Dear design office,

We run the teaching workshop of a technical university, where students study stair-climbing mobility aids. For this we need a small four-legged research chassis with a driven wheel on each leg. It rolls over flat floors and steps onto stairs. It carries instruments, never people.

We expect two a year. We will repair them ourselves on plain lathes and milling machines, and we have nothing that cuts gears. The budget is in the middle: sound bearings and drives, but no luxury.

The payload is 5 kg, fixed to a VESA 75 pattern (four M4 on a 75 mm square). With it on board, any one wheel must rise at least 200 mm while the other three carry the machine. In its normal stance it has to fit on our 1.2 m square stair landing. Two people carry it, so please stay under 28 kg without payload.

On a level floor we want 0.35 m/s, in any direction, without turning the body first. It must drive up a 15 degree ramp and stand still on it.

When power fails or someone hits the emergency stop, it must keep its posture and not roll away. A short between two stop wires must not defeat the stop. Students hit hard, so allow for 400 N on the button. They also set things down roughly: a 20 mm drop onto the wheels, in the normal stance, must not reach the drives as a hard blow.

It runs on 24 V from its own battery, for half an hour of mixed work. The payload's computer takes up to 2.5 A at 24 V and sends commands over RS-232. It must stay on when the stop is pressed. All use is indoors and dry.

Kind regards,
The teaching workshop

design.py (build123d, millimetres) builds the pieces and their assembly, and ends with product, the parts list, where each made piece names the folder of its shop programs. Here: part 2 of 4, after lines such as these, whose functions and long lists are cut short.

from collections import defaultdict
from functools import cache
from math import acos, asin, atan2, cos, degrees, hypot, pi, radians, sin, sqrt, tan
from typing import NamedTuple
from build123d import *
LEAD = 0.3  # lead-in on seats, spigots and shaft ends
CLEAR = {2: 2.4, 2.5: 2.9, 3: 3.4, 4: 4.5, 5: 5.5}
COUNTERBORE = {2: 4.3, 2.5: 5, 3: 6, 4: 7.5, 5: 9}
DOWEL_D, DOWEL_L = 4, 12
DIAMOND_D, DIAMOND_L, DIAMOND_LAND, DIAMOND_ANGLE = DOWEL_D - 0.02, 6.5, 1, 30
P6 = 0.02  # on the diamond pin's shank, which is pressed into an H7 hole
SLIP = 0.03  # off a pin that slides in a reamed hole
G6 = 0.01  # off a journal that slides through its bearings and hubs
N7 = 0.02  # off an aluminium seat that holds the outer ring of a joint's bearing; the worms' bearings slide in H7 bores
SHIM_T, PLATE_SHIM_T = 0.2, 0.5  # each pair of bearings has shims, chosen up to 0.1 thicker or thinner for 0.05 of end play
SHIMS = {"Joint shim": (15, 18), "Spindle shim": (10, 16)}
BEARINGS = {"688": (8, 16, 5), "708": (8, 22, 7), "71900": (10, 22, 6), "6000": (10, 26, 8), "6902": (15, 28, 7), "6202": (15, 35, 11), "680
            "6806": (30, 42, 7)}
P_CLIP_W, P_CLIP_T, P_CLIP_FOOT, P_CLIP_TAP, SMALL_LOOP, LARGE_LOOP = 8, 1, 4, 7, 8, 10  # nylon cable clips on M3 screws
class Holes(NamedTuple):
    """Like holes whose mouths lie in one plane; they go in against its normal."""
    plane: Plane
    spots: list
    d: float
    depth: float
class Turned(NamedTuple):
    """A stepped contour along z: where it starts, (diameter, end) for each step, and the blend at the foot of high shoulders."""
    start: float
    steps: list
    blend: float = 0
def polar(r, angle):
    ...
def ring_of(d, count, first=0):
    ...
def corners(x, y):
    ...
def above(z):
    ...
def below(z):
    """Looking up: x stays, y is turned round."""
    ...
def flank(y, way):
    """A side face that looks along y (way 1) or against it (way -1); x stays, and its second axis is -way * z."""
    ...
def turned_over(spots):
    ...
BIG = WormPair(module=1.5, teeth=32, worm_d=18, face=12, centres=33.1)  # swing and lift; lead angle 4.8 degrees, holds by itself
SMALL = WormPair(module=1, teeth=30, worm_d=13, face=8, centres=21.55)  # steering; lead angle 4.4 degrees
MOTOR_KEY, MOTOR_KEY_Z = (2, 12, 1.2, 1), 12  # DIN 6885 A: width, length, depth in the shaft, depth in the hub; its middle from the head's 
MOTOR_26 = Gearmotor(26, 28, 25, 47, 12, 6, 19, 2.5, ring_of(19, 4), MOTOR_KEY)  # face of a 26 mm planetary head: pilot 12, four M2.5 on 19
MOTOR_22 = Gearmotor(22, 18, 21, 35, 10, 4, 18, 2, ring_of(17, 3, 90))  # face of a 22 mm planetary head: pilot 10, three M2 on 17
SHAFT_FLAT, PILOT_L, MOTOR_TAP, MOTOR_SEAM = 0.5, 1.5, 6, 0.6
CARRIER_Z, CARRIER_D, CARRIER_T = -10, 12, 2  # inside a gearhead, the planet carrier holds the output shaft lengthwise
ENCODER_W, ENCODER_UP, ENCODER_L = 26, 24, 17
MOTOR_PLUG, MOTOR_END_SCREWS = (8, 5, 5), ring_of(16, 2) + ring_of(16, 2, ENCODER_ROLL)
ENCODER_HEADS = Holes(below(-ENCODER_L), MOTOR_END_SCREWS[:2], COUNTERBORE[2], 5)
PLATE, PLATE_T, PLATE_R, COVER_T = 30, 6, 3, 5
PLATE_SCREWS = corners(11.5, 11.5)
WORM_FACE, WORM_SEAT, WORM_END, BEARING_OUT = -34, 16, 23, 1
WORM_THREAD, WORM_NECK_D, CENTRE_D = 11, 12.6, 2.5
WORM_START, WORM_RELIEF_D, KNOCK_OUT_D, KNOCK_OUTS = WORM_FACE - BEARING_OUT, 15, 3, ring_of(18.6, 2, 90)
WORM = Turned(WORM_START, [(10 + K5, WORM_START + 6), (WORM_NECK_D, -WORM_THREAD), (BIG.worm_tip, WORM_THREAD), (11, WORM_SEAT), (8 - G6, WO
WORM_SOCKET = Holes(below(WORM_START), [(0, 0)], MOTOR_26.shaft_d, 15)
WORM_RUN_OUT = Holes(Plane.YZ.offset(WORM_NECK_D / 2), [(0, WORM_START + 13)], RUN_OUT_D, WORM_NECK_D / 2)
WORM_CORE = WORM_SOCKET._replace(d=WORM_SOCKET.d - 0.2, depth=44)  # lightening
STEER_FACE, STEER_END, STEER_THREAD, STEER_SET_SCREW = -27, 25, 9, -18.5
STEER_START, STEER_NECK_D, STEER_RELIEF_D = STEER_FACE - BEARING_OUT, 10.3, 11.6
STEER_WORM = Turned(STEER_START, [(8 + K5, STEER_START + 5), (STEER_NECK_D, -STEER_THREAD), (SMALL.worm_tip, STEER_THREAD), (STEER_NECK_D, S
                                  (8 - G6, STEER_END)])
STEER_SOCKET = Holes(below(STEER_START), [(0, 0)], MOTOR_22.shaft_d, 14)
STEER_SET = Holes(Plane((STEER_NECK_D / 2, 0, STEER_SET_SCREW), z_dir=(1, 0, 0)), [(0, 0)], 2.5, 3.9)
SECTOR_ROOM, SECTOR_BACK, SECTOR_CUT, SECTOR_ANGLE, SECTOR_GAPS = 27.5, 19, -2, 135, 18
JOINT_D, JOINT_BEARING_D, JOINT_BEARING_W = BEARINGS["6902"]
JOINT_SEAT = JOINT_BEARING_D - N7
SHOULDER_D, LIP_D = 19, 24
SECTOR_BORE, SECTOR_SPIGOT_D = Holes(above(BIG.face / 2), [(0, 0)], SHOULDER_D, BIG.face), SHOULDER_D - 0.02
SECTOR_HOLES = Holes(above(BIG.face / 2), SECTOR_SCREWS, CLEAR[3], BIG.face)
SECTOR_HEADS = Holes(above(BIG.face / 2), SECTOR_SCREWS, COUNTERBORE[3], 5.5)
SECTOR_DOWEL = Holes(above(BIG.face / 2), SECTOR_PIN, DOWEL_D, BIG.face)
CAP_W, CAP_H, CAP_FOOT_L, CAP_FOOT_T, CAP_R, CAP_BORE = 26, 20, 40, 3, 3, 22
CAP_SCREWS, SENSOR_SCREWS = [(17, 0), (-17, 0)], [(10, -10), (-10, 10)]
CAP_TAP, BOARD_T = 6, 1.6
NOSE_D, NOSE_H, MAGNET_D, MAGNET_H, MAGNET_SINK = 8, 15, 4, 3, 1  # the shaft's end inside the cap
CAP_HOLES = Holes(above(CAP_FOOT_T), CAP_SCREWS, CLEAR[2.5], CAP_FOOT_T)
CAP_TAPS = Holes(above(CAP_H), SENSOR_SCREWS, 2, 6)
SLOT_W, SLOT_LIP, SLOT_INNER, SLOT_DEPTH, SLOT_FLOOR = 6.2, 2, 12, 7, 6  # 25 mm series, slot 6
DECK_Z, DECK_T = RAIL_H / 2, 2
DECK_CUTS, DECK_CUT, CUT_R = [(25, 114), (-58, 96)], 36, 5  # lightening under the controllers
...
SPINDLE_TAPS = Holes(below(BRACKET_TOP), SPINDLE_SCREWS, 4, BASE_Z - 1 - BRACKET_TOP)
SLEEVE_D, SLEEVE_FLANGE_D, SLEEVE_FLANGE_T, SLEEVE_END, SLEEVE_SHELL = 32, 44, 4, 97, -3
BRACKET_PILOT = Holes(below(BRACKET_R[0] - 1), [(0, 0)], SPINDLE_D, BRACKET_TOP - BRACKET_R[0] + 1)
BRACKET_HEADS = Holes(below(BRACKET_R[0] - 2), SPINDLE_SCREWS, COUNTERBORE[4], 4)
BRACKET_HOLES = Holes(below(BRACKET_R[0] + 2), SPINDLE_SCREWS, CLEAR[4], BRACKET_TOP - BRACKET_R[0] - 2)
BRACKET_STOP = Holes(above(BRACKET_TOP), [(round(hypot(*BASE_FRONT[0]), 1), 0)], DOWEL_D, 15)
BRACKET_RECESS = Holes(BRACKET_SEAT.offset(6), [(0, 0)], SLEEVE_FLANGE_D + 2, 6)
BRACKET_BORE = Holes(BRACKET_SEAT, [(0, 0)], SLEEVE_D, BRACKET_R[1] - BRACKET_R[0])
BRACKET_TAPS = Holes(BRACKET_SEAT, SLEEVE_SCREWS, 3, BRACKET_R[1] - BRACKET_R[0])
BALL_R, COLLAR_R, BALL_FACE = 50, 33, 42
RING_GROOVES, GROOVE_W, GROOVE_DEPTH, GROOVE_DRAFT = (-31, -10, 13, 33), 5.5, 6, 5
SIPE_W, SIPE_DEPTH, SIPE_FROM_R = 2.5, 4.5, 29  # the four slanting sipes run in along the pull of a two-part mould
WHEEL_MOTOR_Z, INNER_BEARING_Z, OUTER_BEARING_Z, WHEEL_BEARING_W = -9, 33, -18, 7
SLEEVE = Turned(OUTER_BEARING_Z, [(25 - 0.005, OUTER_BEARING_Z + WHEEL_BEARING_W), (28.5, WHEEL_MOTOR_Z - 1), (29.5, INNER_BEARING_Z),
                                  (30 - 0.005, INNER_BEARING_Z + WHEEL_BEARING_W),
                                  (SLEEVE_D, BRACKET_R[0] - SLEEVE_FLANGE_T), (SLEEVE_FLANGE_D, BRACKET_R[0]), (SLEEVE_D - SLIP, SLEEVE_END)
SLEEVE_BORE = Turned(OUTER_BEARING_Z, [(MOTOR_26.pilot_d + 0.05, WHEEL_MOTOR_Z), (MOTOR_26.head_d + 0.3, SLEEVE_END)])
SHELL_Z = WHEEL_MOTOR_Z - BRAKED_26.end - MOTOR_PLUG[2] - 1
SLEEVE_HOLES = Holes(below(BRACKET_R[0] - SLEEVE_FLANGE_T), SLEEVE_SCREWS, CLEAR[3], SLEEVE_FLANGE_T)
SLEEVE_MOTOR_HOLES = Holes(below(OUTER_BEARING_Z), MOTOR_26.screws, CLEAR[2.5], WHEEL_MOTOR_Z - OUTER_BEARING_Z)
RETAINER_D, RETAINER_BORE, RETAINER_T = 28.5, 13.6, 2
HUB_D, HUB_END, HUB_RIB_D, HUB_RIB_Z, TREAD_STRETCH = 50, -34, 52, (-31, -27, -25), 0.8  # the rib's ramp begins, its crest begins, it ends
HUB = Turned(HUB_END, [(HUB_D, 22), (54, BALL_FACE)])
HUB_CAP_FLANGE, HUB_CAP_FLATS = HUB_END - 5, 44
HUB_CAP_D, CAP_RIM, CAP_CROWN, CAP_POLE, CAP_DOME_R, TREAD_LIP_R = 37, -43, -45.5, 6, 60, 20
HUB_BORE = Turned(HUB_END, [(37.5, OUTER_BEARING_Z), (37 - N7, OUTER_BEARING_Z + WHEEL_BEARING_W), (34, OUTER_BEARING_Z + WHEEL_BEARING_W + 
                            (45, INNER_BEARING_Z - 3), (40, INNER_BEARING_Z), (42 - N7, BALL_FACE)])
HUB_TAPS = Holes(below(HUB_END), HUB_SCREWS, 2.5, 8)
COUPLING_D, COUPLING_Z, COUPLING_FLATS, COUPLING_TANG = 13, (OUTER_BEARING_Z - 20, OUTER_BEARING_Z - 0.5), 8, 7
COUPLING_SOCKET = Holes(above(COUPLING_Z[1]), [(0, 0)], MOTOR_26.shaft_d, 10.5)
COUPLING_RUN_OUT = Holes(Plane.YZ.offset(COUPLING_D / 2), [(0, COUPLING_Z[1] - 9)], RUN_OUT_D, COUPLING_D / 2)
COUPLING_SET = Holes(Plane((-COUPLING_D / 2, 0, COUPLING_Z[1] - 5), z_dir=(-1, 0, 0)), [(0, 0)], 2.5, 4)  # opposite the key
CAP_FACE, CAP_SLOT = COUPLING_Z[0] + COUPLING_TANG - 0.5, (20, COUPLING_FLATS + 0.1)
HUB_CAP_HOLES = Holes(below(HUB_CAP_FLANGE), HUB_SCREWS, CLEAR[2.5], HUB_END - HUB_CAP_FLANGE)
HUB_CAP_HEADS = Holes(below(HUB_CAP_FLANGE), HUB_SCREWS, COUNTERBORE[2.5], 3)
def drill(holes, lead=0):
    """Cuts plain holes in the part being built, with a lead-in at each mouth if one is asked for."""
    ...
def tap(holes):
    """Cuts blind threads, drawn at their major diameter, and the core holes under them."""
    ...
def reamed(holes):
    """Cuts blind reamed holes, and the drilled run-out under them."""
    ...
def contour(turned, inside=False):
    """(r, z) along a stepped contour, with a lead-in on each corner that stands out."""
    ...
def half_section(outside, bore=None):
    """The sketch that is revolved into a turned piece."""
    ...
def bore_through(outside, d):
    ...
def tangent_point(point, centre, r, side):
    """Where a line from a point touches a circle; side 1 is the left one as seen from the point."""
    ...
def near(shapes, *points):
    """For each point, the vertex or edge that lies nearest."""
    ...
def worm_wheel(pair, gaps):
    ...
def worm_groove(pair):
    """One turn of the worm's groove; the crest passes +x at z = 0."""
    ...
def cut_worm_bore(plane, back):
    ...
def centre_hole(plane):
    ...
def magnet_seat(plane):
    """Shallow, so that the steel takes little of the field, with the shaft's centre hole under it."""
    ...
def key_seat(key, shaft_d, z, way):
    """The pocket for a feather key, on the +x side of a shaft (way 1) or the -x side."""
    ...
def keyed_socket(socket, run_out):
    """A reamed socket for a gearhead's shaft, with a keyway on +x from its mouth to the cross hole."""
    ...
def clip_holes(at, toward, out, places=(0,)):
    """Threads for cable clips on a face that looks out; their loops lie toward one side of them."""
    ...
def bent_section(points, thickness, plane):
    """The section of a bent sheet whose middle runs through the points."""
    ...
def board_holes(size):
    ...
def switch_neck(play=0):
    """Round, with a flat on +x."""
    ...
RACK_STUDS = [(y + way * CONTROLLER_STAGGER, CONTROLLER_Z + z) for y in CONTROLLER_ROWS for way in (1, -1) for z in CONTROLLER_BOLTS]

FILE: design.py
def make_rack_bracket():
    """A spine between the controllers, with a foot on the deck and a stiffening flange outside."""
    foot, face = DECK_Z + DECK_T + RACK_T / 2, RACK_Y[1] - RACK_T / 2
    with BuildPart() as rack:
        extrude(bent_section([(0, RACK_Y[0]), (0, face), (RACK_FLANGE, face)], RACK_T, above(RACK_FLANGE_FOOT)), amount=RACK_TOP - RACK_FLANGE_FOOT)
        extrude(bent_section([(-RACK_FOOT, foot), (0, foot), (0, RACK_FLANGE_FOOT)], RACK_T, Plane.XZ.offset(-RACK_FOOT_Y)), amount=RACK_FOOT_Y - RACK_Y[0])
        with BuildSketch(Plane.XZ.offset(-RACK_Y[1])):
            Polygon((RACK_FLANGE, RACK_SHOULDER), (RACK_FLANGE, RACK_TOP), (RACK_FLANGE_TOP, RACK_TOP), align=None)
        extrude(amount=RACK_T, mode=Mode.SUBTRACT)
        with BuildSketch(Plane.YZ):
            with Locations(RACK_CUT_AT):
                RectangleRounded(*RACK_CUT, CUT_R)
        extrude(amount=RACK_T, both=True, mode=Mode.SUBTRACT)
        drill(Holes(Plane.YZ.offset(RACK_T / 2), RACK_STUDS, 3, RACK_T))
        drill(Holes(above(foot + RACK_T / 2), RACK_SCREWS, CLINCH_D, RACK_T))
    return rack.part


def bare_board(size, holes, d):
    with BuildPart() as board:
        with BuildSketch():
            RectangleRounded(*size, CAP_R)
            with Locations(*holes):
                Circle(d / 2, mode=Mode.SUBTRACT)
        extrude(amount=BOARD_T)
    return board.part


def make_power_board():
    return bare_board(POWER_BOARD, board_holes(POWER_BOARD), 3.2)


def make_control_board():
    return bare_board(CONTROL_BOARD, board_holes(CONTROL_BOARD), 3.2)


def make_sensor_board():
    return bare_board((CAP_W, CAP_W), SENSOR_SCREWS, 2.2)


def make_sensor_cap():
    with BuildPart() as cap:
        with BuildSketch():
            RectangleRounded(CAP_FOOT_L, CAP_W, CAP_R)
        extrude(amount=CAP_FOOT_T)
        with BuildSketch():
            RectangleRounded(CAP_W, CAP_W, CAP_R)
        extrude(amount=CAP_H)
        drill(Holes(above(CAP_H), [(0, 0)], CAP_BORE, CAP_H))
        drill(CAP_HOLES)
        tap(CAP_TAPS)
    return cap.part


# ================================================================ worm drives
def threaded_worm(turned, pair, reach):
    turns = int(reach / pair.lead) + 2
    with BuildPart() as worm:
        revolve(half_section(turned))
        groove = worm_groove(pair)
        for k in range(-turns, turns - 1):
            add(Pos(0, 0, k * pair.lead) * groove, mode=Mode.SUBTRACT)
        centre_hole(above(turned.steps[-1][1]))
    return worm.part


def make_worm():
    with BuildPart() as worm:
        add(threaded_worm(WORM, BIG, WORM_THREAD))
        keyed_socket(WORM_SOCKET, WORM_RUN_OUT)
        drill(WORM_CORE)
    return worm.part


def make_steering_worm():
    with BuildPart() as worm:
        add(threaded_worm(STEER_WORM, SMALL, STEER_THREAD))
        reamed(STEER_SOCKET)
        drill(STEER_SET)
    return worm.part


def sector_plan():
    with BuildSketch() as sketch:
        Circle(SECTOR_BACK)
        with Locations((SECTOR_CUT, 0)):
            Rectangle(BIG.wheel_tip, BIG.wheel_tip + 2, align=(Align.MIN, Align.CENTER))
        fillet(near(sketch.vertices(), (SECTOR_CUT, SECTOR_BACK), (SECTOR_CUT, -SECTOR_BACK)), 3.2)
    return sketch.sketch


def make_worm_sector():
    """Half of a wheel, with its middle tooth on +x."""
    with BuildPart() as sector:
        add(worm_wheel(BIG, SECTOR_GAPS))
        extrude(sector_plan(), amount=BIG.face, both=True, mode=Mode.INTERSECT)
        drill(SECTOR_BORE, LEAD)
        drill(SECTOR_HOLES)
        drill(SECTOR_HEADS)
        drill(SECTOR_DOWEL, LEAD)
    return sector.part


def make_steering_gear():
    with BuildPart() as gear:
        add(worm_wheel(SMALL, SMALL.teeth))
        with Locations(above(SMALL.face / 2)):
            Cylinder(GEAR_HUB_D / 2, GEAR_HUB_L, align=(Align.CENTER, Align.CENTER, Align.MIN))
        drill(GEAR_BORE, LEAD)
        Box(SPINDLE_D / 2 + STEER_KEY[3], STEER_KEY[0], 3 * SMALL.face, align=(Align.MIN, Align.CENTER, Align.CENTER), mode=Mode.SUBTRACT)
    return gear.part


def plate_holes(thickness):
    """The four corner screws of a motor plate or cover, from its outer face at z = 0."""
    return Holes(below(0), PLATE_SCREWS, CLEAR[2.5], thickness), Holes(below(0), PLATE_SCREWS, COUNTERBORE[2.5], 2.7)


def motor_holes(motor, ring, relief):
    """From the inner face of a motor plate: pilot, recess for the bearing's outer ring, relief for its inner ring, and the gearhead's screws."""
    face, recess = above(PLATE_T), BEARING_OUT - PLATE_SHIM_T
    return (Holes(face, [(0, 0)], motor.pilot_d + 0.05, PLATE_T), Holes(face, [(0, 0)], BEARINGS[ring][1] + 0.1, recess),
            Holes(face, [(0, 0)], relief, recess + 0.4), Holes(face, motor.screws, CLEAR[motor.screw], PLATE_T),
            Holes(face, motor.screws, COUNTERBORE[motor.screw], 4))


MOTOR_PLATE_HOLES, STEER_PLATE_HOLES = motor_holes(MOTOR_26, "71900", WORM_RELIEF_D), motor_holes(MOTOR_22, "688", STEER_RELIEF_D)
COVER_RELIEF = Holes(above(COVER_T), [(0, 0)], STEER_RELIEF_D, 1)


def square_plate(thickness, inner_holes):
    with BuildPart() as plate:
        with BuildSketch():
            RectangleRounded(PLATE, PLATE, PLATE_R)
        extrude(amount=thickness)
        for holes in (*plate_holes(thickness), *inner_holes):
            drill(holes)
    return plate.part


def make_motor_plate():
    return square_plate(PLATE_T, MOTOR_PLATE_HOLES)


def make_steering_motor_plate():
    return square_plate(PLATE_T, STEER_PLATE_HOLES)


def plate_shim(ring):
    with BuildPart() as shim:
        with BuildSketch():
            RectangleRounded(PLATE, PLATE, PLATE_R)
            Circle(BEARINGS[ring][1] / 2 + 0.15, mode=Mode.SUBTRACT)
            with Locations(*PLATE_SCREWS):
                Circle(CLEAR[2.5] / 2, mode=Mode.SUBTRACT)
        extrude(amount=PLATE_SHIM_T)
    return shim.part


def make_worm_shim():
    return plate_shim("71900")


def make_steering_worm_shim():
    return plate_shim("688")


def make_worm_cover():
    return square_plate(COVER_T, [COVER_RELIEF])


# ================================================================ hip
def cheek_holes(y, spots, d, depth):
    """In a side face of the yoke; the spots are x and z from the lift axis."""
    way = 1 if y > 0 else -1
    return Holes(flank(y, way), [(LIFT_X + x, -way * (LIFT_Z + z)) for x, z in spots], d, depth)


def gear_cheek_holes(hand):
    """The large bearing's seat in its boss, and the dowels and screws of the lift housing."""
    y = hand * YOKE_HALF
    return (cheek_holes(hand * LIFT_NEAR, [(0, 0)], LIFT_BEARING_D - N7, LIFT_BEARING_W), cheek_holes(y, [(BOX_FIX_X, z) for z in BOX_DOWELS_Z], DOWEL_D, 7),
            cheek_holes(y, [(BOX_FIX_X, z) for z in BOX_SCREWS_Z], CLEAR[5], YOKE_HALF))


def free_cheek_holes(hand):
    """The small bearing's seat, the sensor's threads, and the heads and shanks of the lift housing's screws."""
    y, screws = -hand * YOKE_HALF, [(BOX_FIX_X, z) for z in BOX_SCREWS_Z]
    return (cheek_holes(y, [(0, 0)], JOINT_SEAT, YOKE_HALF - LIFT_SEAT_FLOOR), cheek_holes(y, CAP_SCREWS, 2.5, CAP_TAP),
            cheek_holes(y, screws, COUNTERBORE[5], 5.5), cheek_holes(y, screws, CLEAR[5], YOKE_HALF))


def yoke_clips(hand):
    return clip_holes((LIFT_X + BOX_FIX_X, -hand * YOKE_HALF, 0), (-1, 0, 0), (0, -hand, 0), [-hand * z for z in YOKE_CLIPS_Z])


def hip_yoke(hand):
    """Its left cheek (hand 1) or its right one takes the lift housing; the knuckle is the same on both."""
    axis = (LIFT_X, LIFT_Z)
    upper, lower = tangent_point((FLARE_END, YOKE_H), axis, CHEEK_R, 1), tangent_point((FLARE_END, -YOKE_H), axis, CHEEK_R, -1)
    with BuildPart() as yoke:
        with BuildSketch(Plane.XZ):
            Polygon((-KNUCKLE_R, KNUCKLE_Z[0]), (YOKE_BOTTOM_STEP, KNUCKLE_Z[0]), (YOKE_BOTTOM_STEP, -YOKE_H), (FLARE_END, -YOKE_H), lower, upper,
                    (FLARE_END, YOKE_H), (YOKE_TOP_STEP, YOKE_H),
                    (YOKE_TOP_STEP, KNUCKLE_Z[1]), (-KNUCKLE_R, KNUCKLE_Z[1]), align=None)
            with Locations(axis):
                Circle(CHEEK_R)
        extrude(amount=YOKE_HALF, both=True)
        with BuildSketch() as plan:
            side = [(0, NECK_HALF), (NECK_END, NECK_HALF), (FLARE_END, YOKE_HALF), (LIFT_X + CHEEK_R + 1, YOKE_HALF), (LIFT_X + CHEEK_R + 1, YOKE_SLOT_HALF),
                    (YOKE_SLOT_X, YOKE_SLOT_HALF)]
            Polygon(*turned_over(side), *side[::-1], align=None)
            Circle(KNUCKLE_R)
            fillet(near(plan.vertices(), *[(x, way * y) for x, y in ((NECK_HALF, NECK_HALF), side[1], side[2], side[5]) for way in (1, -1)]), 6.5)
        extrude(amount=2 * YOKE_H, both=True, mode=Mode.INTERSECT)
        with BuildSketch(above(YOKE_POCKET_TOP)) as pocket:
            side = [(x, NECK_HALF + x - NECK_END - YOKE_WALL * sqrt(2)) for x in YOKE_POCKET_X]
            Polygon(*turned_over(side), *side[::-1], align=None)
            fillet(pocket.vertices(), 6.5)
        extrude(amount=-2 * YOKE_H, mode=Mode.SUBTRACT)
        with BuildSketch(above(KNUCKLE_Z[0])):
            Circle(SECTOR_SPIGOT_D / 2)
        extrude(amount=-CORNER_GAP - KNUCKLE_Z[0])
        chamfer(near(yoke.edges().filter_by(GeomType.CIRCLE), (0, 0, -CORNER_GAP)), LEAD)
        drill(YOKE_BORE, LEAD)
        tap(YOKE_TAPS)
        reamed(YOKE_DOWEL)
        drill(YOKE_SET)
        with BuildSketch(Plane.XZ.offset(-hand * LIFT_NEAR)):
            with Locations(axis):
                Circle(LIFT_BOSS_D / 2)
        extrude(amount=hand * (LIFT_NEAR - YOKE_HALF))
        (large_seat, dowels, screw_ends), (small_seat, threads, *screws) = gear_cheek_holes(hand), free_cheek_holes(hand)
        for seat, lip in ((large_seat, LIFT_LIP_D), (small_seat, LIP_D)):
            drill(seat, LEAD)
            drill(seat._replace(d=lip, depth=YOKE_HALF))
        reamed(dowels)
        tap(threads)
        tap(yoke_clips(hand))
        for holes in (*screws, screw_ends):
            drill(holes)
    return yoke.part


def make_hip_yoke_left():
    return hip_yoke(1)


def make_hip_yoke_right():
    return hip_yoke(-1)


def lift_worm(hand):
    """In the lift housing, whose origin is on the lift axis, on the cheek's face."""
    return Plane((0, hand * PLATE / 2, BIG.centres), (0, -1, 0), (-1, 0, 0))


def lift_housing_holes(hand):
    row = lambda heights: [(BOX_FIX_X, hand * z) for z in heights]
    return Holes(flank(0, -hand), row(BOX_SCREWS_Z), 5, 16), Holes(flank(0, -hand), row(BOX_DOWELS_Z), DOWEL_D, 7)


def housing_clips(hand):
    return clip_holes((BOX_X[0], hand * PLATE / 2, 0), (0, hand, 0), (-1, 0, 0), [-hand * z for z in BOX_CLIPS_Z])


@cache
def make_lift_housing_left():
    """An arch over the worm sector, with the worm in its top."""
    threads, dowels = lift_housing_holes(1)
    with BuildPart() as housing:
        with BuildSketch(Plane.XZ) as side:
            with Locations((BOX_X[0], BOX_Z[0])):
                Rectangle(BOX_X[1] - BOX_X[0], BOX_Z[1] - BOX_Z[0], align=Align.MIN)
            fillet(near(side.vertices(), (BOX_X[0], BOX_Z[1])), PLATE_R)
        extrude(amount=-PLATE)
        chamfer(housing.faces().sort_by(Axis.Y)[-1].edges(), BOX_CHAMFER)
        with BuildSketch(Plane.XZ):
            Circle(SECTOR_ROOM)
            Rectangle(2 * SECTOR_ROOM, SECTOR_ROOM, align=(Align.CENTER, Align.MAX))
        extrude(amount=-PLATE, mode=Mode.SUBTRACT)
        cut_worm_bore(lift_worm(1), -BOX_X[0])
        tap(threads)
        tap(housing_clips(1))
        reamed(dowels)
    return housing.part


def make_lift_housing_right():
    return mirror(make_lift_housing_left(), Plane.XZ)


SWING_FLAT_L = 7


def make_swing_shaft():
    with BuildPart() as shaft:
        revolve(half_section(SWING_SHAFT))
        magnet_seat(above(CORNER_Z + NOSE_H))
        drill(SWING_CENTRE)
        with Locations((SWING_SEAT_D / 2 - SHAFT_FLAT, 0, SWING_SET_Z)):
            Box(2, SWING_SEAT_D, SWING_FLAT_L, align=(Align.MIN, Align.CENTER, Align.CENTER), mode=Mode.SUBTRACT)
    return shaft.part


def make_lift_shaft():
    with BuildPart() as shaft:
        revolve(half_section(LIFT_SHAFT))
        magnet_seat(below(LIFT_SHAFT.start))
        drill(LIFT_CENTRE)
        drill(LIFT_FLANGE_TAPS)
        drill(LIFT_FLANGE_DOWEL)
        extrude(key_seat(LIFT_KEY, JOINT_D, 0, -1), amount=-LIFT_KEY[2], mode=Mode.SUBTRACT)
    return shaft.part


LIFT_SPACER, STEER_SPACER = Turned(0, [(SHOULDER_D, LIFT_SPACER_L)]), Turned(0, [(STEER_SPACER_D, STEER_SPACER_L)])
LIFT_SPACER_BORE, STEER_SPACER_BORE = bore_through(LIFT_SPACER, JOINT_D + 0.1), bore_through(STEER_SPACER, SPINDLE_D + 0.1)


def turned_piece(outside, bore=None):
    with BuildPart() as piece:
        revolve(half_section(outside, bore))
    return piece.part


def make_lift_spacer():
    return turned_piece(LIFT_SPACER, LIFT_SPACER_BORE)


def make_steering_spacer():
    return turned_piece(STEER_SPACER, STEER_SPACER_BORE)


# ================================================================ thigh
def make_thigh():
    """The keyed block: a fork for the shank, and a hump with two lugs for the damper."""
    hump, end = (HUMP_X[0], HUMP_TOP), KNEE_AT[0] + THIGH_END_R + 1
    lug_end, lug_top = EYE_AT[0] + EYE_R, EYE_AT[1] + EYE_R
    with BuildPart() as thigh:
        with BuildSketch(Plane.XZ) as side:
            Polygon((KNEE_AT[0], -THIGH_ROOT_R), (end, -THIGH_ROOT_R), (end, THIGH_TOP), (KNEE_AT[0], THIGH_TOP), align=None)
            with Locations(KNEE_AT):
                Circle(THIGH_END_R, mode=Mode.INTERSECT)
            Polygon((0, -THIGH_ROOT_R), (lug_end, -THIGH_ROOT_R), (lug_end, lug_top), (HUMP_X[1], lug_top), (HUMP_X[1], HUMP_TOP), hump,
                    tangent_point(hump, (0, 0), THIGH_ROOT_R, -1), align=None)
            Circle(THIGH_ROOT_R)
            fillet(near(side.vertices(), (lug_end, lug_top)), EYE_R)
            fillet(near(side.vertices(), hump), 2)
        extrude(amount=THIGH_HALF, both=True)
        with BuildSketch(Plane.XZ.offset(THIGH_HALF), Plane.XZ.offset(-LUG_HALF)):
            with Locations((HUMP_X[1], THIGH_TOP)):
                RectangleRounded(50, 50, 6.5, align=Align.MIN)
        extrude(amount=LUG_HALF - THIGH_HALF, mode=Mode.SUBTRACT)
        for x, half, z, reach in ((HUMP_X[1] + 2, EYE_HALF + 0.2, THIGH_TOP, HUMP_TOP), (lug_end, FORK_HALF, THIGH_TOP, -HUMP_TOP)):
            with BuildSketch(above(z)):
                with Locations((x, 0)):
                    RectangleRounded(50, 2 * half, 4.2, align=(Align.MIN, Align.CENTER))
            extrude(amount=reach, mode=Mode.SUBTRACT)
        for length, top in ((2 * end, FORK_TOP), (HUMP_X[1] - HUMP_WALL - FORK_X, HUMP_TOP - HUMP_WALL)):
            with BuildSketch(above(top)):
                with Locations((FORK_X, 0)):
                    RectangleRounded(length, 2 * FORK_HALF, 6.5, align=(Align.MIN, Align.CENTER))
            extrude(amount=-top - THIGH_ROOT_R, mode=Mode.SUBTRACT)
        for holes in (THIGH_BORE, THIGH_KNEE, THIGH_EYE):
            drill(holes, LEAD)
        with BuildSketch(Plane.XZ):
            Rectangle(JOINT_D / 2 + LIFT_KEY[3], LIFT_KEY[0], rotation=SECTOR_ANGLE - 180, align=(Align.MIN, Align.CENTER))
        extrude(amount=THIGH_HALF, both=True, mode=Mode.SUBTRACT)
    return thigh.part

def make_shank():
    """The sprung beam: its tongue swings in the thigh's fork, and its end laps the head's arm."""
    heel = (LAP_X[0], LAP_BOTTOM)
    with BuildPart() as shank:
        with BuildSketch(Plane.XZ) as side:
            Polygon(tangent_point(heel, KNEE_AT, KNEE_R, 1), heel, (LAP_X[0], LAP_Z), (LAP_X[1], LAP_Z), (LAP_X[1], THIGH_TOP), (TONGUE_RAMP_X, THIGH_TOP),
                    TONGUE_WAIST, tangent_point(TONGUE_WAIST, KNEE_AT, KNEE_R, -1), align=None)
            with Locations(KNEE_AT):
                Circle(KNEE_R)
            fillet(near(side.vertices(), TONGUE_WAIST), 6.5)
            chamfer(near(side.vertices(), (LAP_X[1], LAP_Z)), LAP_CHAMFER)
        extrude(amount=THIGH_HALF, both=True)
        with BuildSketch(Plane.XZ.offset(THIGH_HALF), Plane.XZ.offset(-TONGUE_HALF)):
            with Locations(KNEE_AT):
                Circle(THIGH_END_R + SEAM)
        extrude(amount=TONGUE_HALF - THIGH_HALF, mode=Mode.SUBTRACT)
        with BuildSketch(above(SHANK_POCKET_TOP)):
            with Locations((SHANK_POCKET_X[0], 0)):
                RectangleRounded(SHANK_POCKET_X[1] - SHANK_POCKET_X[0], 2 * SHANK_POCKET_HALF, 6.5, align=(Align.MIN, Align.CENTER))
        extrude(amount=-2 * THIGH_ROOT_R, mode=Mode.SUBTRACT)
        drill(SHANK_KNEE, LEAD)
        reamed(SHANK_DOWELS)
        for holes in (SHANK_SET, SHANK_HOLES, SHANK_HEADS):
            drill(holes)
    return shank.part


CLIP_T = 0.7  # DIN 6799, size 4


def clip_pin(d, half, groove):
    """A headed pin through a fork of that half width, with a groove for an E-clip."""
    return Turned(-half - 1.5, [(d + 3, -half), (d - SLIP, half + 0.1), (groove, half + 0.9), (d - SLIP, half + 2.4)])


DAMPER_PIN = clip_pin(DAMPER_PIN_D, LUG_HALF, 4)
KNEE_GROOVE = (8.5, 4.4)  # for the shank's set screw; both ends of the pin lie flush
KNEE_PIN = Turned(-THIGH_HALF, [(KNEE_PIN_D - 2 * G6, -KNEE_GROOVE[1] / 2), (KNEE_GROOVE[0], KNEE_GROOVE[1] / 2), (KNEE_PIN_D - 2 * G6, THIGH_HALF)])


def make_knee_pin():
    return turned_piece(KNEE_PIN)


def make_damper_pin():
    return turned_piece(DAMPER_PIN)


def make_spring():
    with BuildPart() as spring:
        with BuildSketch():
            Circle(SPRING_D / 2)
            Circle(SPRING_D / 2 - SPRING_WIRE, mode=Mode.SUBTRACT)
        extrude(amount=SPRING_X[1] - SPRING_X[0])
    return spring.part


# ================================================================ steering head
def steering_worm(hand):
    place = STEER_WORM_PLANE
    return Plane((place.origin.X, hand * place.origin.Y, STEER_Z), (hand * place.x_dir.X, place.x_dir.Y, 0), (place.z_dir.X, hand * place.z_dir.Y, 0))


def barrel_holes(hand):
    """The worm's bore, and the threads for the motor plate and for the cover."""
    worm = steering_worm(hand)
    motor, cover = Plane(worm.origin + worm.z_dir * STEER_FACE, worm.x_dir, -worm.z_dir), worm.offset(STEER_END)
    return Holes(motor, [(0, 0)], BEARINGS["688"][1], STEER_END - STEER_FACE), Holes(motor, PLATE_SCREWS, 2.5, 7), Holes(cover, PLATE_SCREWS, 2.5, 7)


def grease_hole(hand):
    return Holes(flank(-hand * HEAD_HALF, -hand), [(GREASE_X, hand * STEER_Z)], 4, GREASE_DEPTH)


def arm_clip(hand):
    return clip_holes((ARM_CLIP_AT[0], -hand * ARM_HALF, ARM_CLIP_AT[1]), (0, 0, -1), (0, -hand, 0))


def on_lap(x, z=LAP_Z):
    """A place in the thigh's side view, as the head's x and z."""
    spot = LAP.from_local_coords((x, 0, z - LAP_Z))
    return spot.X, spot.Z


def head_plan():
    with BuildSketch() as sketch:
        with Locations((HEAD_X[0], 0)):
            RectangleRounded(HEAD_X[1] - HEAD_X[0], 2 * HEAD_HALF, HEAD_R, align=(Align.MIN, Align.CENTER))
    return sketch.sketch


HEAD_CAP_TAPS = Holes(above(HEAD_Z[1]), CAP_SCREWS, 2.5, CAP_TAP)


@cache
def make_steering_head_left():
    """An upright box round the spindle, a skewed barrel for the worm, an arm to the shank and an ear for the damper."""
    worm, low, high = steering_worm(1), STEER_Z - PLATE / 2, STEER_Z + PLATE / 2
    ear_end, notch, tip = HEAD_PIN_AT[0] - HEAD_PIN_R, on_lap(LAP_X[1] + 2), LAP_X[0] + LAP_GAP
    bore, *threads = barrel_holes(1)
    on_worm = lambda across, along: tuple(worm.from_local_coords((across, 0, along)))[:2]
    to_x = lambda along, x: (x - on_worm(0, along)[0]) / worm.x_dir.X
    with BuildPart() as head:
        for end, half, z, top in ((ARM_ROOT_X, ARM_HALF, low, high), (ear_end, WEB_HALF, high, HEAD_Z[1])):
            with BuildSketch(above(z)) as plan:
                add(head_plan())
                Rectangle(-end, 2 * half, align=(Align.MAX, Align.CENTER))
                fillet(near(plan.vertices(), (HEAD_X[0], half), (HEAD_X[0], -half)), 5.2)
            extrude(amount=top - z)
        fillet(head.faces().sort_by(Axis.Z)[-1].edges().sort_by(Axis.X)[0], HEAD_PIN_R)
        with BuildSketch(Plane.XZ) as arm:
            Polygon((ARM_ROOT_X, low), (ARM_ROOT_X, high), (ear_end, high), notch, on_lap(tip), on_lap(tip, LAP_BOTTOM), align=None)
            fillet(near(arm.vertices(), notch), 5.2)
        extrude(amount=ARM_HALF, both=True)
        with BuildSketch(above(HEAD_Z[0])):
            add(head_plan())
        extrude(amount=low - HEAD_Z[0])
        with BuildPart() as barrel:
            with BuildSketch(above(low)):
                Polygon(on_worm(to_x(STEER_END, HEAD_X[1]), STEER_END), on_worm(PLATE / 2, STEER_END), on_worm(PLATE / 2, STEER_FACE),
                        on_worm(to_x(STEER_FACE, HEAD_X[0]), STEER_FACE), (HEAD_X[0], HEAD_HALF - 2 * HEAD_R), align=None)
            extrude(amount=PLATE)
            fillet(barrel.faces().sort_by(Axis((0, 0, 0), worm.x_dir))[-1].edges().filter_by(Axis.Z, reverse=True), PLATE_R)
        drill(HEAD_ROOM, LEAD)
        drill(HEAD_SEAT, LEAD)
        drill(HEAD_SEAT._replace(d=HEAD_LIP_D, depth=HEAD_Z[1] - HEAD_ROOM_TOP))
        drill(bore, LEAD)
        drill(HEAD_PIN, LEAD)
        for holes in (ARM_TAPS, ARM_DOWELS, grease_hole(1)):
            drill(holes)
        for holes in (*threads, HEAD_BASE_TAPS, HEAD_CAP_TAPS, arm_clip(1)):
            tap(holes)
    return head.part


def make_steering_head_right():
    return mirror(make_steering_head_left(), Plane.XZ)


def make_head_base():
    """Closes the head from below and carries the spindle's lower bearing."""
    with BuildPart() as base:
        with BuildSketch(above(BASE_Z)):
            add(head_plan())
        extrude(amount=HEAD_Z[0] - BASE_Z)
        with BuildSketch(above(HEAD_Z[0])):
            Circle((HEAD_ROOM_D - 0.04) / 2)
        extrude(amount=BASE_SPIGOT)
        chamfer(base.edges().sort_by(Axis.Z)[-1], LEAD)
        drill(BASE_SEAT, LEAD)
        drill(BASE_SEAT._replace(d=HEAD_LIP_D, depth=HEAD_Z[0] + BASE_SPIGOT - BASE_Z))
        drill(BASE_HOLES)
        drill(BASE_HEADS)
    return base.part


def make_spindle():
    with BuildPart() as spindle:
        revolve(half_section(SPINDLE))
        magnet_seat(above(HEAD_Z[1] + NOSE_H))
        drill(SPINDLE_TAPS)
        extrude(key_seat(STEER_KEY, SPINDLE_D, STEER_KEY_Z, 1), amount=-STEER_KEY[2], mode=Mode.SUBTRACT)
    return spindle.part


# ================================================================ wheel
def bracket_clip(hand):
    """On the crest of the arch, so that one bracket serves both hands."""
    x, z = polar(BRACKET_R[1], BRACKET_CLIP_ANGLE)
    return clip_holes((x, 0, z), (0, hand, 0), (x, 0, z))


def make_wheel_bracket():
    inner, outer = BRACKET_R
    past_axle = lambda r: tuple(a + b for a, b in zip(polar(r, AXLE_RISE), polar(BRACKET_END, AXLE_RISE - 90)))
    crown = (sqrt(outer**2 - BRACKET_TOP**2), BRACKET_TOP)
    with BuildPart() as bracket:
        with BuildSketch(Plane.XZ):
            with BuildLine():
                Polyline((0, inner), (-BRACKET_TAIL, inner), (-BRACKET_TAIL, BRACKET_TOP), crown)
                RadiusArc(crown, polar(outer, AXLE_RISE), outer)
                Polyline(polar(outer, AXLE_RISE), past_axle(outer), past_axle(inner), polar(inner, AXLE_RISE))
                RadiusArc(polar(inner, AXLE_RISE), (0, inner), -inner)
            make_face()
        extrude(amount=BRACKET_HALF, both=True)
        with BuildSketch(AXLE.offset(inner - 1)):
            with Locations((0, -BRACKET_END / 2)):
                Rectangle(3 * BRACKET_HALF, BRACKET_END, align=(Align.CENTER, Align.MAX))
            Circle(BRACKET_END - 0.5, mode=Mode.SUBTRACT)
        extrude(amount=outer - inner + 2, mode=Mode.SUBTRACT)
        drill(BRACKET_RECESS)
        drill(BRACKET_BORE, LEAD)
        tap(bracket_clip(1))
        for holes in (BRACKET_TAPS, BRACKET_PILOT, BRACKET_HEADS, BRACKET_HOLES, BRACKET_STOP):
            drill(holes)
    return bracket.part


def make_motor_sleeve():
    """Holds the wheel's gearmotor, and is the axle that the ball runs on; its tail is a half shell that guards the encoder."""
    with BuildPart() as sleeve:
        revolve(half_section(SLEEVE, SLEEVE_BORE))
        drill(SLEEVE_HOLES)
        drill(SLEEVE_MOTOR_HOLES)
        with Locations((0, SLEEVE_SHELL, SHELL_Z)):
            Box(SLEEVE_D + 2, SLEEVE_D, SLEEVE_D, align=(Align.CENTER, Align.MIN, Align.MIN), mode=Mode.SUBTRACT)
    return sleeve.part


RETAINER = Turned(OUTER_BEARING_Z - RETAINER_T, [(RETAINER_D, OUTER_BEARING_Z)])
RETAINER_HOLES = Holes(below(RETAINER.start), MOTOR_26.screws, CLEAR[2.5], RETAINER_T)
COUPLING = Turned(COUPLING_Z[0], [(COUPLING_D, COUPLING_Z[1])])


def make_bearing_retainer():
    with BuildPart() as retainer:
        revolve(half_section(RETAINER, bore_through(RETAINER, RETAINER_BORE)))
        drill(RETAINER_HOLES)
    return retainer.part


def make_wheel_coupling():
    """Keyed to the gearhead's shaft and located by a set screw; its tang drives the hub cap."""
    with BuildPart() as coupling:
        revolve(half_section(COUPLING))
        keyed_socket(COUPLING_SOCKET, COUPLING_RUN_OUT)
        drill(COUPLING_SET)
        with Locations(*[(way * (COUPLING_FLATS + COUPLING_D) / 2, 0, COUPLING_Z[0]) for way in (1, -1)]):
            Box(COUPLING_D, COUPLING_D, 2 * COUPLING_TANG, mode=Mode.SUBTRACT)
    return coupling.part


def with_rib(points):
    """The hub's contour with the rib that holds the tread."""
    ramp, crest, end = HUB_RIB_Z
    rib = [(HUB_D / 2, ramp), (HUB_RIB_D / 2, crest), (HUB_RIB_D / 2, end - LEAD), (HUB_RIB_D / 2 - LEAD, end), (HUB_D / 2, end)]
    return [*[p for p in points if p[1] < ramp], *rib, *[p for p in points if p[1] > end]]


def make_wheel_hub():
    with BuildPart() as hub:
        with BuildSketch(Plane.XZ):
            Polygon(*with_rib(contour(HUB)), *contour(HUB_BORE, inside=True)[::-1], align=None)
        revolve()
        tap(HUB_TAPS)
    return hub.part


HUB_CAP_INSIDE = Turned(HUB_END, [(HUB_BORE.steps[0][0] - 0.05, CAP_FACE)])


def cap_flange(less=0):
    """Round with four flats, smaller by so much across."""
    with BuildSketch(above(HUB_CAP_FLANGE)) as sketch:
        Circle((HUB_D - less) / 2)
        Rectangle(HUB_CAP_FLATS - less, HUB_CAP_FLATS - less, mode=Mode.INTERSECT)
    return sketch.sketch


def make_hub_cap():
    """Its dome shows at the ball's outer pole, its flange and screws lie under the tread, and a slot in its spigot takes the drive."""
    pole, rim = (CAP_POLE, CAP_CROWN), (HUB_CAP_D / 2, CAP_RIM)
    with BuildPart() as cap:
        with BuildSketch(Plane.XZ):
            with BuildLine():
                RadiusArc(pole, rim, -CAP_DOME_R)
                Polyline(rim, (HUB_CAP_D / 2, HUB_END), (HUB_CAP_INSIDE.steps[0][0] / 2, HUB_END), *contour(HUB_CAP_INSIDE)[2:], (0, CAP_FACE), (0, CAP_CROWN),
                         pole)
            make_face()
        revolve()
        extrude(cap_flange(), amount=HUB_END - HUB_CAP_FLANGE)
        drill(HUB_CAP_HOLES)
        drill(HUB_CAP_HEADS)
        with BuildSketch(above(CAP_FACE)):
            SlotOverall(*CAP_SLOT, rotation=90)
        extrude(amount=-COUPLING_TANG, mode=Mode.SUBTRACT)
    return cap.part


TREAD_LIP_Z = -sqrt(BALL_R**2 - TREAD_LIP_R**2)


def tread_core():
    """The room for hub and cap in the tread as it is cast."""
    (_, step), (mouth, _) = HUB.steps
    steps = ((HUB_CAP_D, TREAD_LIP_Z), (HUB_CAP_D, HUB_END), (HUB_D, HUB_END), (HUB_D, step), (mouth, step), (mouth, BALL_FACE))
    with BuildPart() as core:
        with BuildSketch(Plane.XZ):
            Polygon((0, TREAD_LIP_Z), *[((d - TREAD_STRETCH) / 2, z) for d, z in steps], (0, BALL_FACE), align=None)
        revolve()
        extrude(cap_flange(TREAD_STRETCH), amount=HUB_END - HUB_CAP_FLANGE)
    return core.part


def make_tread():
    collar, lip = (COLLAR_R, sqrt(BALL_R**2 - COLLAR_R**2)), (TREAD_LIP_R, TREAD_LIP_Z)
    with BuildPart() as tread:
        with BuildSketch(Plane.XZ):
            with BuildLine():
                RadiusArc(lip, collar, -BALL_R)
                Polyline(collar, (COLLAR_R, BALL_FACE), (0, BALL_FACE), (0, TREAD_LIP_Z), lip)
            make_face()
            for z in RING_GROOVES:
                floor = sqrt((BALL_R - GROOVE_DEPTH) ** 2 - z**2) + abs(z) / 20
                flare = (BALL_R + 1 - floor) * tan(radians(GROOVE_DRAFT))
                half = GROOVE_W / 2 - 0.5
                Polygon((floor, z - half), (BALL_R + 1, z - half - flare), (BALL_R + 1, z + half + flare), (floor, z + half), align=None, mode=Mode.SUBTRACT)
        revolve()
        add(tread_core(), mode=Mode.SUBTRACT)
        with BuildPart(mode=Mode.PRIVATE) as sipes:
            with BuildSketch(Plane.XZ):
                for more, mode in ((SIPE_W / 2, Mode.ADD), (-SIPE_W / 2, Mode.SUBTRACT)):
                    Ellipse((BALL_R + more) * cos(radians(45)), BALL_R + more, mode=mode)
                Rectangle(SIPE_W, 2 * BALL_R)
            extrude(amount=BALL_R + 2, both=True)
            Box(2 * BALL_R + 4, SIPE_W, 2 * BALL_R)
            with BuildSketch(Plane.YZ):
                with Locations((SIPE_FROM_R, RING_GROOVES[-1])):
                    Rectangle(BALL_R + 1 - SIPE_FROM_R, BALL_R + RING_GROOVES[-1], align=(Align.MIN, Align.MAX))
                with Locations((-SIPE_DEPTH, 0)):
                    Circle(BALL_R, mode=Mode.SUBTRACT)
            revolve(mode=Mode.INTERSECT)
        add(sipes.part, mode=Mode.SUBTRACT)
    return tread.part


# ================================================================ bought parts
HEADS = {"ISO4762": {2: (3.8, 2, 1.5), 2.5: (4.5, 2.5, 2), 3: (5.5, 3, 2.5), 4: (7, 4, 3), 5: (8.5, 5, 4)}, "ISO7380": {3: (5.7, 1.65, 2), 4: (7.6, 2.2, 2.5)}}
NUTS = {"ISO10511 M3": (3, 5.5, 4), "ISO7040 M8": (8, 13, 9.2), "ISO10511 M12x1": (12, 18, 14.4), "ISO4035 M8x1": (8, 13, 4), "ISO4035 M12x1": (12, 18, 6)}
UP, DOWN = (Align.CENTER, Align.CENTER, Align.MIN), (Align.CENTER, Align.CENTER, Align.MAX)


def screw(standard, d, length):
    with BuildPart() as part:
        Cylinder(d / 2, length, align=DOWN)
        top, key = 0, d / 2
        if standard in HEADS:
            across, top, key = HEADS[standard][d]
            Cylinder(across / 2, top, align=UP)
            if standard == "ISO7380":
                fillet(part.edges().sort_by(Axis.Z)[-1], 0.7 * top)
        with BuildSketch(above(top)):
            RegularPolygon(key / 2, 6, major_radius=False)
        extrude(amount=-0.4 * d, mode=Mode.SUBTRACT)
    return part.part


def nut(d, flats, height):
    with BuildPart() as part:
        with BuildSketch():
            RegularPolygon(flats / 2, 6, major_radius=False)
            Circle(d / 2, mode=Mode.SUBTRACT)
        extrude(amount=height)
    return part.part


def tube(bore, *steps, start=0):
    """Rings one on the other, each (diameter, length), with a bore through all."""
    with BuildPart() as part:
        for d, length in steps:
            with Locations((0, 0, start)):
                Cylinder(d / 2, length, align=UP)
            start += length
        if bore:
            Hole(bore / 2)
    return part.part


def bearing_rings(name):
    bore, outside, width = BEARINGS[name]
    parting = bore + 0.32 * (outside - bore)
    rings = [Turned(0, [(d, width)]) for d in (parting, outside)]
    return [turned_piece(ring, bore_through(ring, d)) for ring, d in zip(rings, (bore, parting + 0.6))]


def e_clip(groove, outside):
    with BuildPart() as part:
        with BuildSketch():
            Circle(outside / 2)
            Circle(groove / 2, mode=Mode.SUBTRACT)
            Rectangle(outside, 0.85 * groove, align=(Align.MIN, Align.CENTER), mode=Mode.SUBTRACT)
        extrude(amount=CLIP_T)
    return part.part


def feather_key(key):
    """Along z, with its underside at x = 0."""
    with BuildPart() as part:
        with BuildSketch(Plane.YZ):
            SlotOverall(key[1], key[0], rotation=90)
        extrude(amount=key[0])
    return part.part


def diamond_pin():
    """A round shank from z = 0, and a head that is relieved to two lands on y."""
    tip = DIAMOND_D / 2 + DIAMOND_LAND / 2 / tan(radians(DIAMOND_ANGLE))
    waist = tip * tan(radians(DIAMOND_ANGLE))
    with BuildPart() as part:
        Cylinder((DOWEL_D + P6) / 2, DOWEL_L - DIAMOND_L, align=UP)
        with BuildSketch(above(DOWEL_L)):
            Circle(DIAMOND_D / 2)
            Polygon((waist, 0), (0, tip), (-waist, 0), (0, -tip), align=None, mode=Mode.INTERSECT)
        extrude(amount=-DIAMOND_L)
    return part.part


def slot_nut(d):
    """Its top, z = 0, bears under the slot's lips."""
    with BuildPart() as part:
        with BuildSketch(Plane.YZ):
            side = [(SLOT_W / 2 - 0.2, 1.2), (SLOT_W / 2 - 0.2, 0), (SLOT_INNER / 2 - 0.4, 0), (SLOT_INNER / 2 - 0.4, -1.8), (3.6, -3.8)]
            Polygon(*side, *[(-y, z) for y, z in side[::-1]], align=None)
        extrude(amount=5.5, both=True)
        Hole(d / 2)
    return part.part


def gearmotor(motor):
    """Planetary head, motor and brake, behind the face at z = 0; the small motor has its encoder and plug in its end."""
    with BuildPart() as case:
        Cylinder(motor.head_d / 2, motor.head_l, align=DOWN)
        with Locations((0, 0, -motor.head_l)):
            Cylinder(motor.motor_d / 2, motor.motor_l + motor.brake_l, align=DOWN)
        chamfer(case.edges().filter_by(GeomType.CIRCLE).group_by(SortBy.RADIUS)[-1], 0.4)
        add(tube(motor.motor_d - MOTOR_SEAM, (motor.head_d, MOTOR_SEAM), start=-motor.head_l - MOTOR_SEAM), mode=Mode.SUBTRACT)
        Cylinder(motor.pilot_d / 2, PILOT_L, align=UP)
        drill(Holes(above(PILOT_L), [(0, 0)], motor.shaft_d + 0.06, PILOT_L - CARRIER_Z))
        with Locations((0, 0, CARRIER_Z + CARRIER_T / 2)):
            Cylinder(CARRIER_D / 2 + 0.5, CARRIER_T + 0.2, mode=Mode.SUBTRACT)
        drill(Holes(above(0), motor.screws, motor.screw, MOTOR_TAP))
        if motor is not MOTOR_22:
            drill(Holes(below(motor.end), turned_over(MOTOR_END_SCREWS), 2, MOTOR_TAP))
            with Locations((0, motor.motor_d / 2 - 1, motor.end)):
                Box(*MOTOR_PLUG, align=(Align.CENTER, Align.MIN, Align.MIN))
    return case.part


def gearmotor_shaft(motor):
    with BuildPart() as shaft:
        with Locations((0, 0, CARRIER_Z)):
            Cylinder(CARRIER_D / 2, CARRIER_T, align=UP)
            Cylinder((motor.shaft_d - 0.01) / 2, motor.shaft_l - CARRIER_Z, align=UP)
        chamfer(shaft.edges().sort_by(Axis.Z)[-1], LEAD)
        if motor.key:
            extrude(key_seat(motor.key, motor.shaft_d, MOTOR_KEY_Z, 1), amount=-motor.key[2], mode=Mode.SUBTRACT)
        else:
            with Locations((motor.shaft_d / 2 - SHAFT_FLAT, 0, motor.shaft_l)):
                Box(2, motor.shaft_d, 11, align=(Align.MIN, Align.CENTER, Align.MAX), mode=Mode.SUBTRACT)
    return shaft.part


def encoder():
    """On the end of a 26 mm gearmotor, which is z = 0; its plug is on +y."""
    with BuildPart() as part:
        with BuildSketch() as face:
            Circle(ENCODER_W / 2)
            Rectangle(ENCODER_W, ENCODER_UP - 4, align=(Align.CENTER, Align.MIN))
            fillet(face.vertices().group_by(Axis.Y)[-1], 2)
        extrude(amount=-ENCODER_L)
        chamfer(part.faces().sort_by(Axis.Z)[0].edges(), 0.8)
        with Locations((0, ENCODER_UP - 4, 0)):
            Box(ENCODER_W - 8, 4, ENCODER_L - 6, align=(Align.CENTER, Align.MIN, Align.MAX))
        drill(ENCODER_HEADS)
        drill(ENCODER_HEADS._replace(d=CLEAR[2], depth=ENCODER_L))
    return part.part


def damper_rod():
    """Eye, head, spring seat, rod and piston; x runs from the upper eye to the lower one."""
    with BuildPart() as part:
        with BuildSketch(Plane.XY):
            with Locations((11, 0)):
                Rectangle(SPRING_X[0] - 11, 10, align=Align.MIN)
                Rectangle(DAMPER_PISTON[1] - 11, 4, align=Align.MIN)
            with Locations((SPRING_X[0] - 4, 0)):
                Rectangle(4, SPRING_D / 2, align=Align.MIN)
                Rectangle(7, SPRING_D / 2 - SPRING_WIRE - 0.3, align=Align.MIN)
            with Locations((DAMPER_PISTON[0], 0)):
                Rectangle(DAMPER_PISTON[1] - DAMPER_PISTON[0], 9, align=Align.MIN)
        revolve(axis=Axis.X)
        with BuildSketch(Plane.XZ):
            with Locations((4, 0)):
                SlotOverall(22, 14)
            Circle(DAMPER_PIN_D / 2, mode=Mode.SUBTRACT)
        extrude(amount=EYE_HALF, both=True)
        with Locations((KNOB_X, 0, 0)):
            Cylinder(4, 11, align=UP)
    return part.part


def damper_knob():
    return tube(0, (10, 6), (5, 2), (13, 4), start=11)


def damper_body(length):
    """Threaded cylinder, and the fork that straddles the head's ear."""
    with BuildPart() as part:
        with BuildSketch(Plane.XY):
            with Locations((DAMPER_BODY_X[0], 0)):
                Rectangle(DAMPER_BODY_X[1] - DAMPER_BODY_X[0], DAMPER_D / 2, align=Align.MIN)
            with Locations((DAMPER_PISTON[0], 0)):
                Rectangle(DAMPER_PISTON[1] - DAMPER_PISTON[0] + DAMPER_STROKE, 9.05, align=Align.MIN, mode=Mode.SUBTRACT)
                Rectangle(20, 4.04, align=(Align.MAX, Align.MIN), mode=Mode.SUBTRACT)
        revolve(axis=Axis.X)
        with BuildSketch(Plane.XZ):
            with Locations((length, 0)):
                Circle(HEAD_PIN_R)
                Rectangle(length - DAMPER_BODY_X[1], 2 * HEAD_PIN_R, align=(Align.MAX, Align.CENTER))
                Circle(DAMPER_PIN_D / 2, mode=Mode.SUBTRACT)
        extrude(amount=LUG_HALF, both=True)
        Cylinder(DAMPER_D / 2, 3 * length, rotation=(0, 90, 0), mode=Mode.INTERSECT)
        with Locations((length, 0, 0)):
            Box(24, 2 * WEB_HALF + 0.4, 20, mode=Mode.SUBTRACT)
    return part.part


def controller():
    """An angled base plate with slotted ears, a screwed cover, sockets on the free edge (x) and on top, and an address switch."""
    wide, thick, high = CONTROLLER
    with BuildPart() as part:
        Box(wide, CONTROLLER_WALL, high, align=(Align.MIN, Align.MAX, Align.MIN))
        Box(CONTROLLER_WALL, thick, high, align=(Align.MIN, Align.MAX, Align.MIN))
        with Locations((0, 0, CONTROLLER_EAR)):
            Box(wide - 1, thick, high - 2 * CONTROLLER_EAR, align=(Align.MIN, Align.MAX, Align.MIN))
        with BuildSketch(Plane.XZ):
            with Locations(*[(x, z) for x in (14, wide - 10) for z in (0, high)]):
                SlotOverall(12, 4.5, rotation=90)
        extrude(amount=CONTROLLER_WALL, mode=Mode.SUBTRACT)
        drill(Holes(Plane.YZ.offset(CONTROLLER_WALL), [(CONTROLLER_STAGGER - thick / 2, z) for z in CONTROLLER_BOLTS], CLEAR[3], CONTROLLER_WALL))
        drill(Holes(flank(0, 1), turned_over([CONTROLLER_HOLE]), 4, CONTROLLER_WALL))
        with Locations(Plane.YZ.offset(wide - 1)), Locations(*[(-thick / 2, z) for z in CONTROLLER_SCREWS]):
            Cylinder(2.2, 1.4, align=UP)
        with Locations((CONTROLLER_SWITCH[0], CAN_Y, high - CONTROLLER_EAR)):
            Box(CONTROLLER_SWITCH[1], 6, 2.5, align=UP)
        with Locations(*[(wide - 1, -thick / 2, z) for z in SOCKET_Z.values()]):
            Box(SOCKET_OUT + 1, 12, 14, align=(Align.MIN, Align.CENTER, Align.CENTER))
        with Locations(*[(x, CAN_Y, high - CONTROLLER_EAR) for x in CAN_X]):
            Box(12, 7, 4, align=UP)
    return part.part


def terminal_strip(poles, screws):
    """The poles lie along x, standing on z = 0; the wires go in along y."""
    with BuildPart() as part:
        Box(poles * STRIP_PITCH - 2, STRIP_H - 8, 4, align=UP)
        with GridLocations(STRIP_PITCH, 0, poles, 1):
            Box(STRIP_PITCH - 4.5, STRIP_H, STRIP_T - 5, align=UP)
        with GridLocations(STRIP_PITCH, STRIP_H - 8, poles, 2):
            Cylinder(2.7, STRIP_T, align=UP)
        with Locations(above(STRIP_T)), GridLocations(STRIP_PITCH, STRIP_H - 8, poles, 2):
            Cylinder(1.8, 4, align=DOWN, mode=Mode.SUBTRACT)
        drill(Holes(above(STRIP_T), [(x, 0) for x in screws], COUNTERBORE[3], STRIP_T - 4))
        drill(Holes(above(4), [(x, 0) for x in screws], 3.2, 4))
    return part.part


def wire_connector():
    """Two poles; the wires go in along y."""
    with BuildPart() as part:
        Box(*SPLICE)
        fillet(part.edges().filter_by(Axis.Y), 1.5)
        with GridLocations(SPLICE_PITCH, SPLICE_PITCH, 2, 2):
            Cylinder(2, SPLICE[2], align=UP)
        drill(Holes(above(SPLICE[2]), corners(SPLICE_PITCH / 2, SPLICE_PITCH / 2), 2.6, 2))
    return part.part


def battery():
    with BuildPart() as part:
        Box(*BATTERY, align=UP)
        fillet(part.edges().filter_by(Axis.X), 4)
    return part.part


def battery_pad():
    with BuildPart() as part:
        with BuildSketch():
            RectangleRounded(*PAD[:2], 5)
        extrude(amount=-PAD[2])
    return part.part


def payload_converter():
    """Stands on the power board; its pins, like the board's other parts, are not drawn."""
    with BuildPart() as part:
        Box(*CONVERTER, align=UP)
        chamfer(part.faces().sort_by(Axis.Z)[-1].edges(), 0.5)
    return part.part


def stop_button():
    """For a 22 mm panel hole; the panel's face is z = 0."""
    with BuildPart() as part:
        add(tube(0, (19, 18), (22, 14), (29, 8), (18, 5), (38, 11), start=-32))
        fillet(part.edges().sort_by(Axis.Z)[-1], 7)
    return part.part


def charging_socket():
    """5.5 x 2.1 barrel socket, for an 8 mm panel hole."""
    with BuildPart() as part:
        add(tube(0, (6.5, 5), (8, 8), (10, 2), start=-SOCKET_DEPTH))
        add(tube(2.1, (5.7, 11), start=-9), mode=Mode.SUBTRACT)
    return part.part


def m8_socket(poles):
    """For an 8 mm panel hole; the panel's face is z = 0."""
    with BuildPart() as part:
        add(tube(0, (6.5, 5), (8, 8), (11, 2), (10, 6), start=-SOCKET_DEPTH))
        add(tube(5.3, (8, 6), start=2), mode=Mode.SUBTRACT)
        drill(Holes(above(8), ring_of(3.4, poles, 90), 1, 6))
    return part.part


def main_switch():
    """Its case bears on the panel's back, z = 0; the toggle stands up, switched on."""
    with BuildPart() as part:
        Box(*SWITCH_BODY, align=DOWN)
        fillet(part.edges().filter_by(Axis.Z), 1.5)
        with Locations(above(-SWITCH_BODY[2])), Locations(*SWITCH_TERMINALS):
            Box(7, 8, SWITCH_TERMINAL_L, align=DOWN)
        extrude(switch_neck(), amount=SWITCH_NECK_L)
        with Locations(Pos(0, 0, SWITCH_NECK_L - 1) * Rot(12, 0, 0)):
            Cone(1.6, 2.4, 15, align=UP)
    return part.part


def payload_post():
    with BuildPart() as part:
        with BuildSketch():
            RegularPolygon(POST_FLATS / 2, 6, major_radius=False)
        extrude(amount=POST_H)
        for end in (above(POST_H), below(0)):
            drill(Holes(end, [(0, 0)], 4, POST_TAP))
    return part.part


def shim(name):
    bore, outside = SHIMS[name]
    return tube(bore + 0.1, (outside - 0.1, SHIM_T))


def grommet():
    """Lines a cable way in the deck, whose underside is z = 0."""
    slot = lambda more: [size + 2 * more for size in DECK_WINDOW]
    with BuildPart() as part:
        for z, height, more in ((-GROMMET_WALL, GROMMET_WALL, GROMMET_WALL), (0, DECK_T, 0), (DECK_T, GROMMET_WALL, GROMMET_WALL)):
            with BuildSketch(above(z)):
                SlotOverall(*slot(more))
                SlotOverall(*slot(-GROMMET_WALL), mode=Mode.SUBTRACT)
            extrude(amount=height)
    return part.part


def cable_tie():
    """Round the shank and the cables under it; x along the shank."""
    bottom = -THIGH_ROOT_R - 6
    with BuildPart() as part:
        with BuildSketch(Plane.YZ):
            with Locations((0, THIGH_TOP + 1)):
                RectangleRounded(2 * THIGH_HALF + 2, THIGH_TOP + 1 - bottom, 1, align=(Align.CENTER, Align.MAX))
            with Locations((0, THIGH_TOP)):
                Rectangle(2 * THIGH_HALF, THIGH_TOP - 1 - bottom, align=(Align.CENTER, Align.MAX), mode=Mode.SUBTRACT)
        extrude(amount=TIE_W / 2, both=True)
        with Locations((0, 0, bottom)):
            Box(5, 5, 4, align=DOWN)
    return part.part

def strap(inside, latch, tail):
    """A cable tie round that outline, with its latch and what is left of its tail."""
    with BuildPart() as part:
        with BuildSketch():
            add(inside)
            offset(amount=TIE_T)
            with Locations(latch):
                Rectangle(4, 5, align=(Align.MIN, Align.CENTER))
                Rectangle(tail, TIE_T, align=(Align.MIN, Align.CENTER))
            add(inside, mode=Mode.SUBTRACT)
        extrude(amount=TIE_W / 2, both=True)
    return part.part


def motor_tie():
    """Round the lift motor and its two cables, which lie on +y."""
    r, apex = MOTOR_26.motor_d / 2, (0, MOTOR_TIE_APEX)
    with BuildSketch() as inside:
        Circle(r)
        Polygon(tangent_point(apex, (0, 0), r, 1), apex, tangent_point(apex, (0, 0), r, -1), align=None)
        fillet(near(inside.vertices(), apex), 4.5)
    return strap(inside.sketch, Location((0, MOTOR_TIE_APEX - 3.4), 90), 5)


def sensor_tie():
    """Round the steering sensor's cap and its ribbon, which lies on -x."""
    with BuildSketch() as inside:
        with Locations((CAP_W / 2, 0)):
            RectangleRounded(CAP_W + SENSOR_TIE_ROOM, CAP_W, CAP_R, align=(Align.MAX, Align.CENTER))
    return strap(inside.sketch, Location(polar((CAP_W / 2 - CAP_R) * sqrt(2) + CAP_R, 45), 45), SENSOR_TIE_TAIL)


def deck_tie():
    """Through two slots in the deck and round the cables on it; y is up from the deck's underside."""
    with BuildSketch() as inside:
        Rectangle(LOOM[0], DECK_T + LOOM[1], align=(Align.CENTER, Align.MIN))
    return strap(inside.sketch, Location((0, 0), -90), 5)


def clip_loop(d):
    """The middle of a clip's loop, from the mouth of its screw's hole."""
    return d / 2 + P_CLIP_T + P_CLIP_FOOT, 0, d / 2 + P_CLIP_T
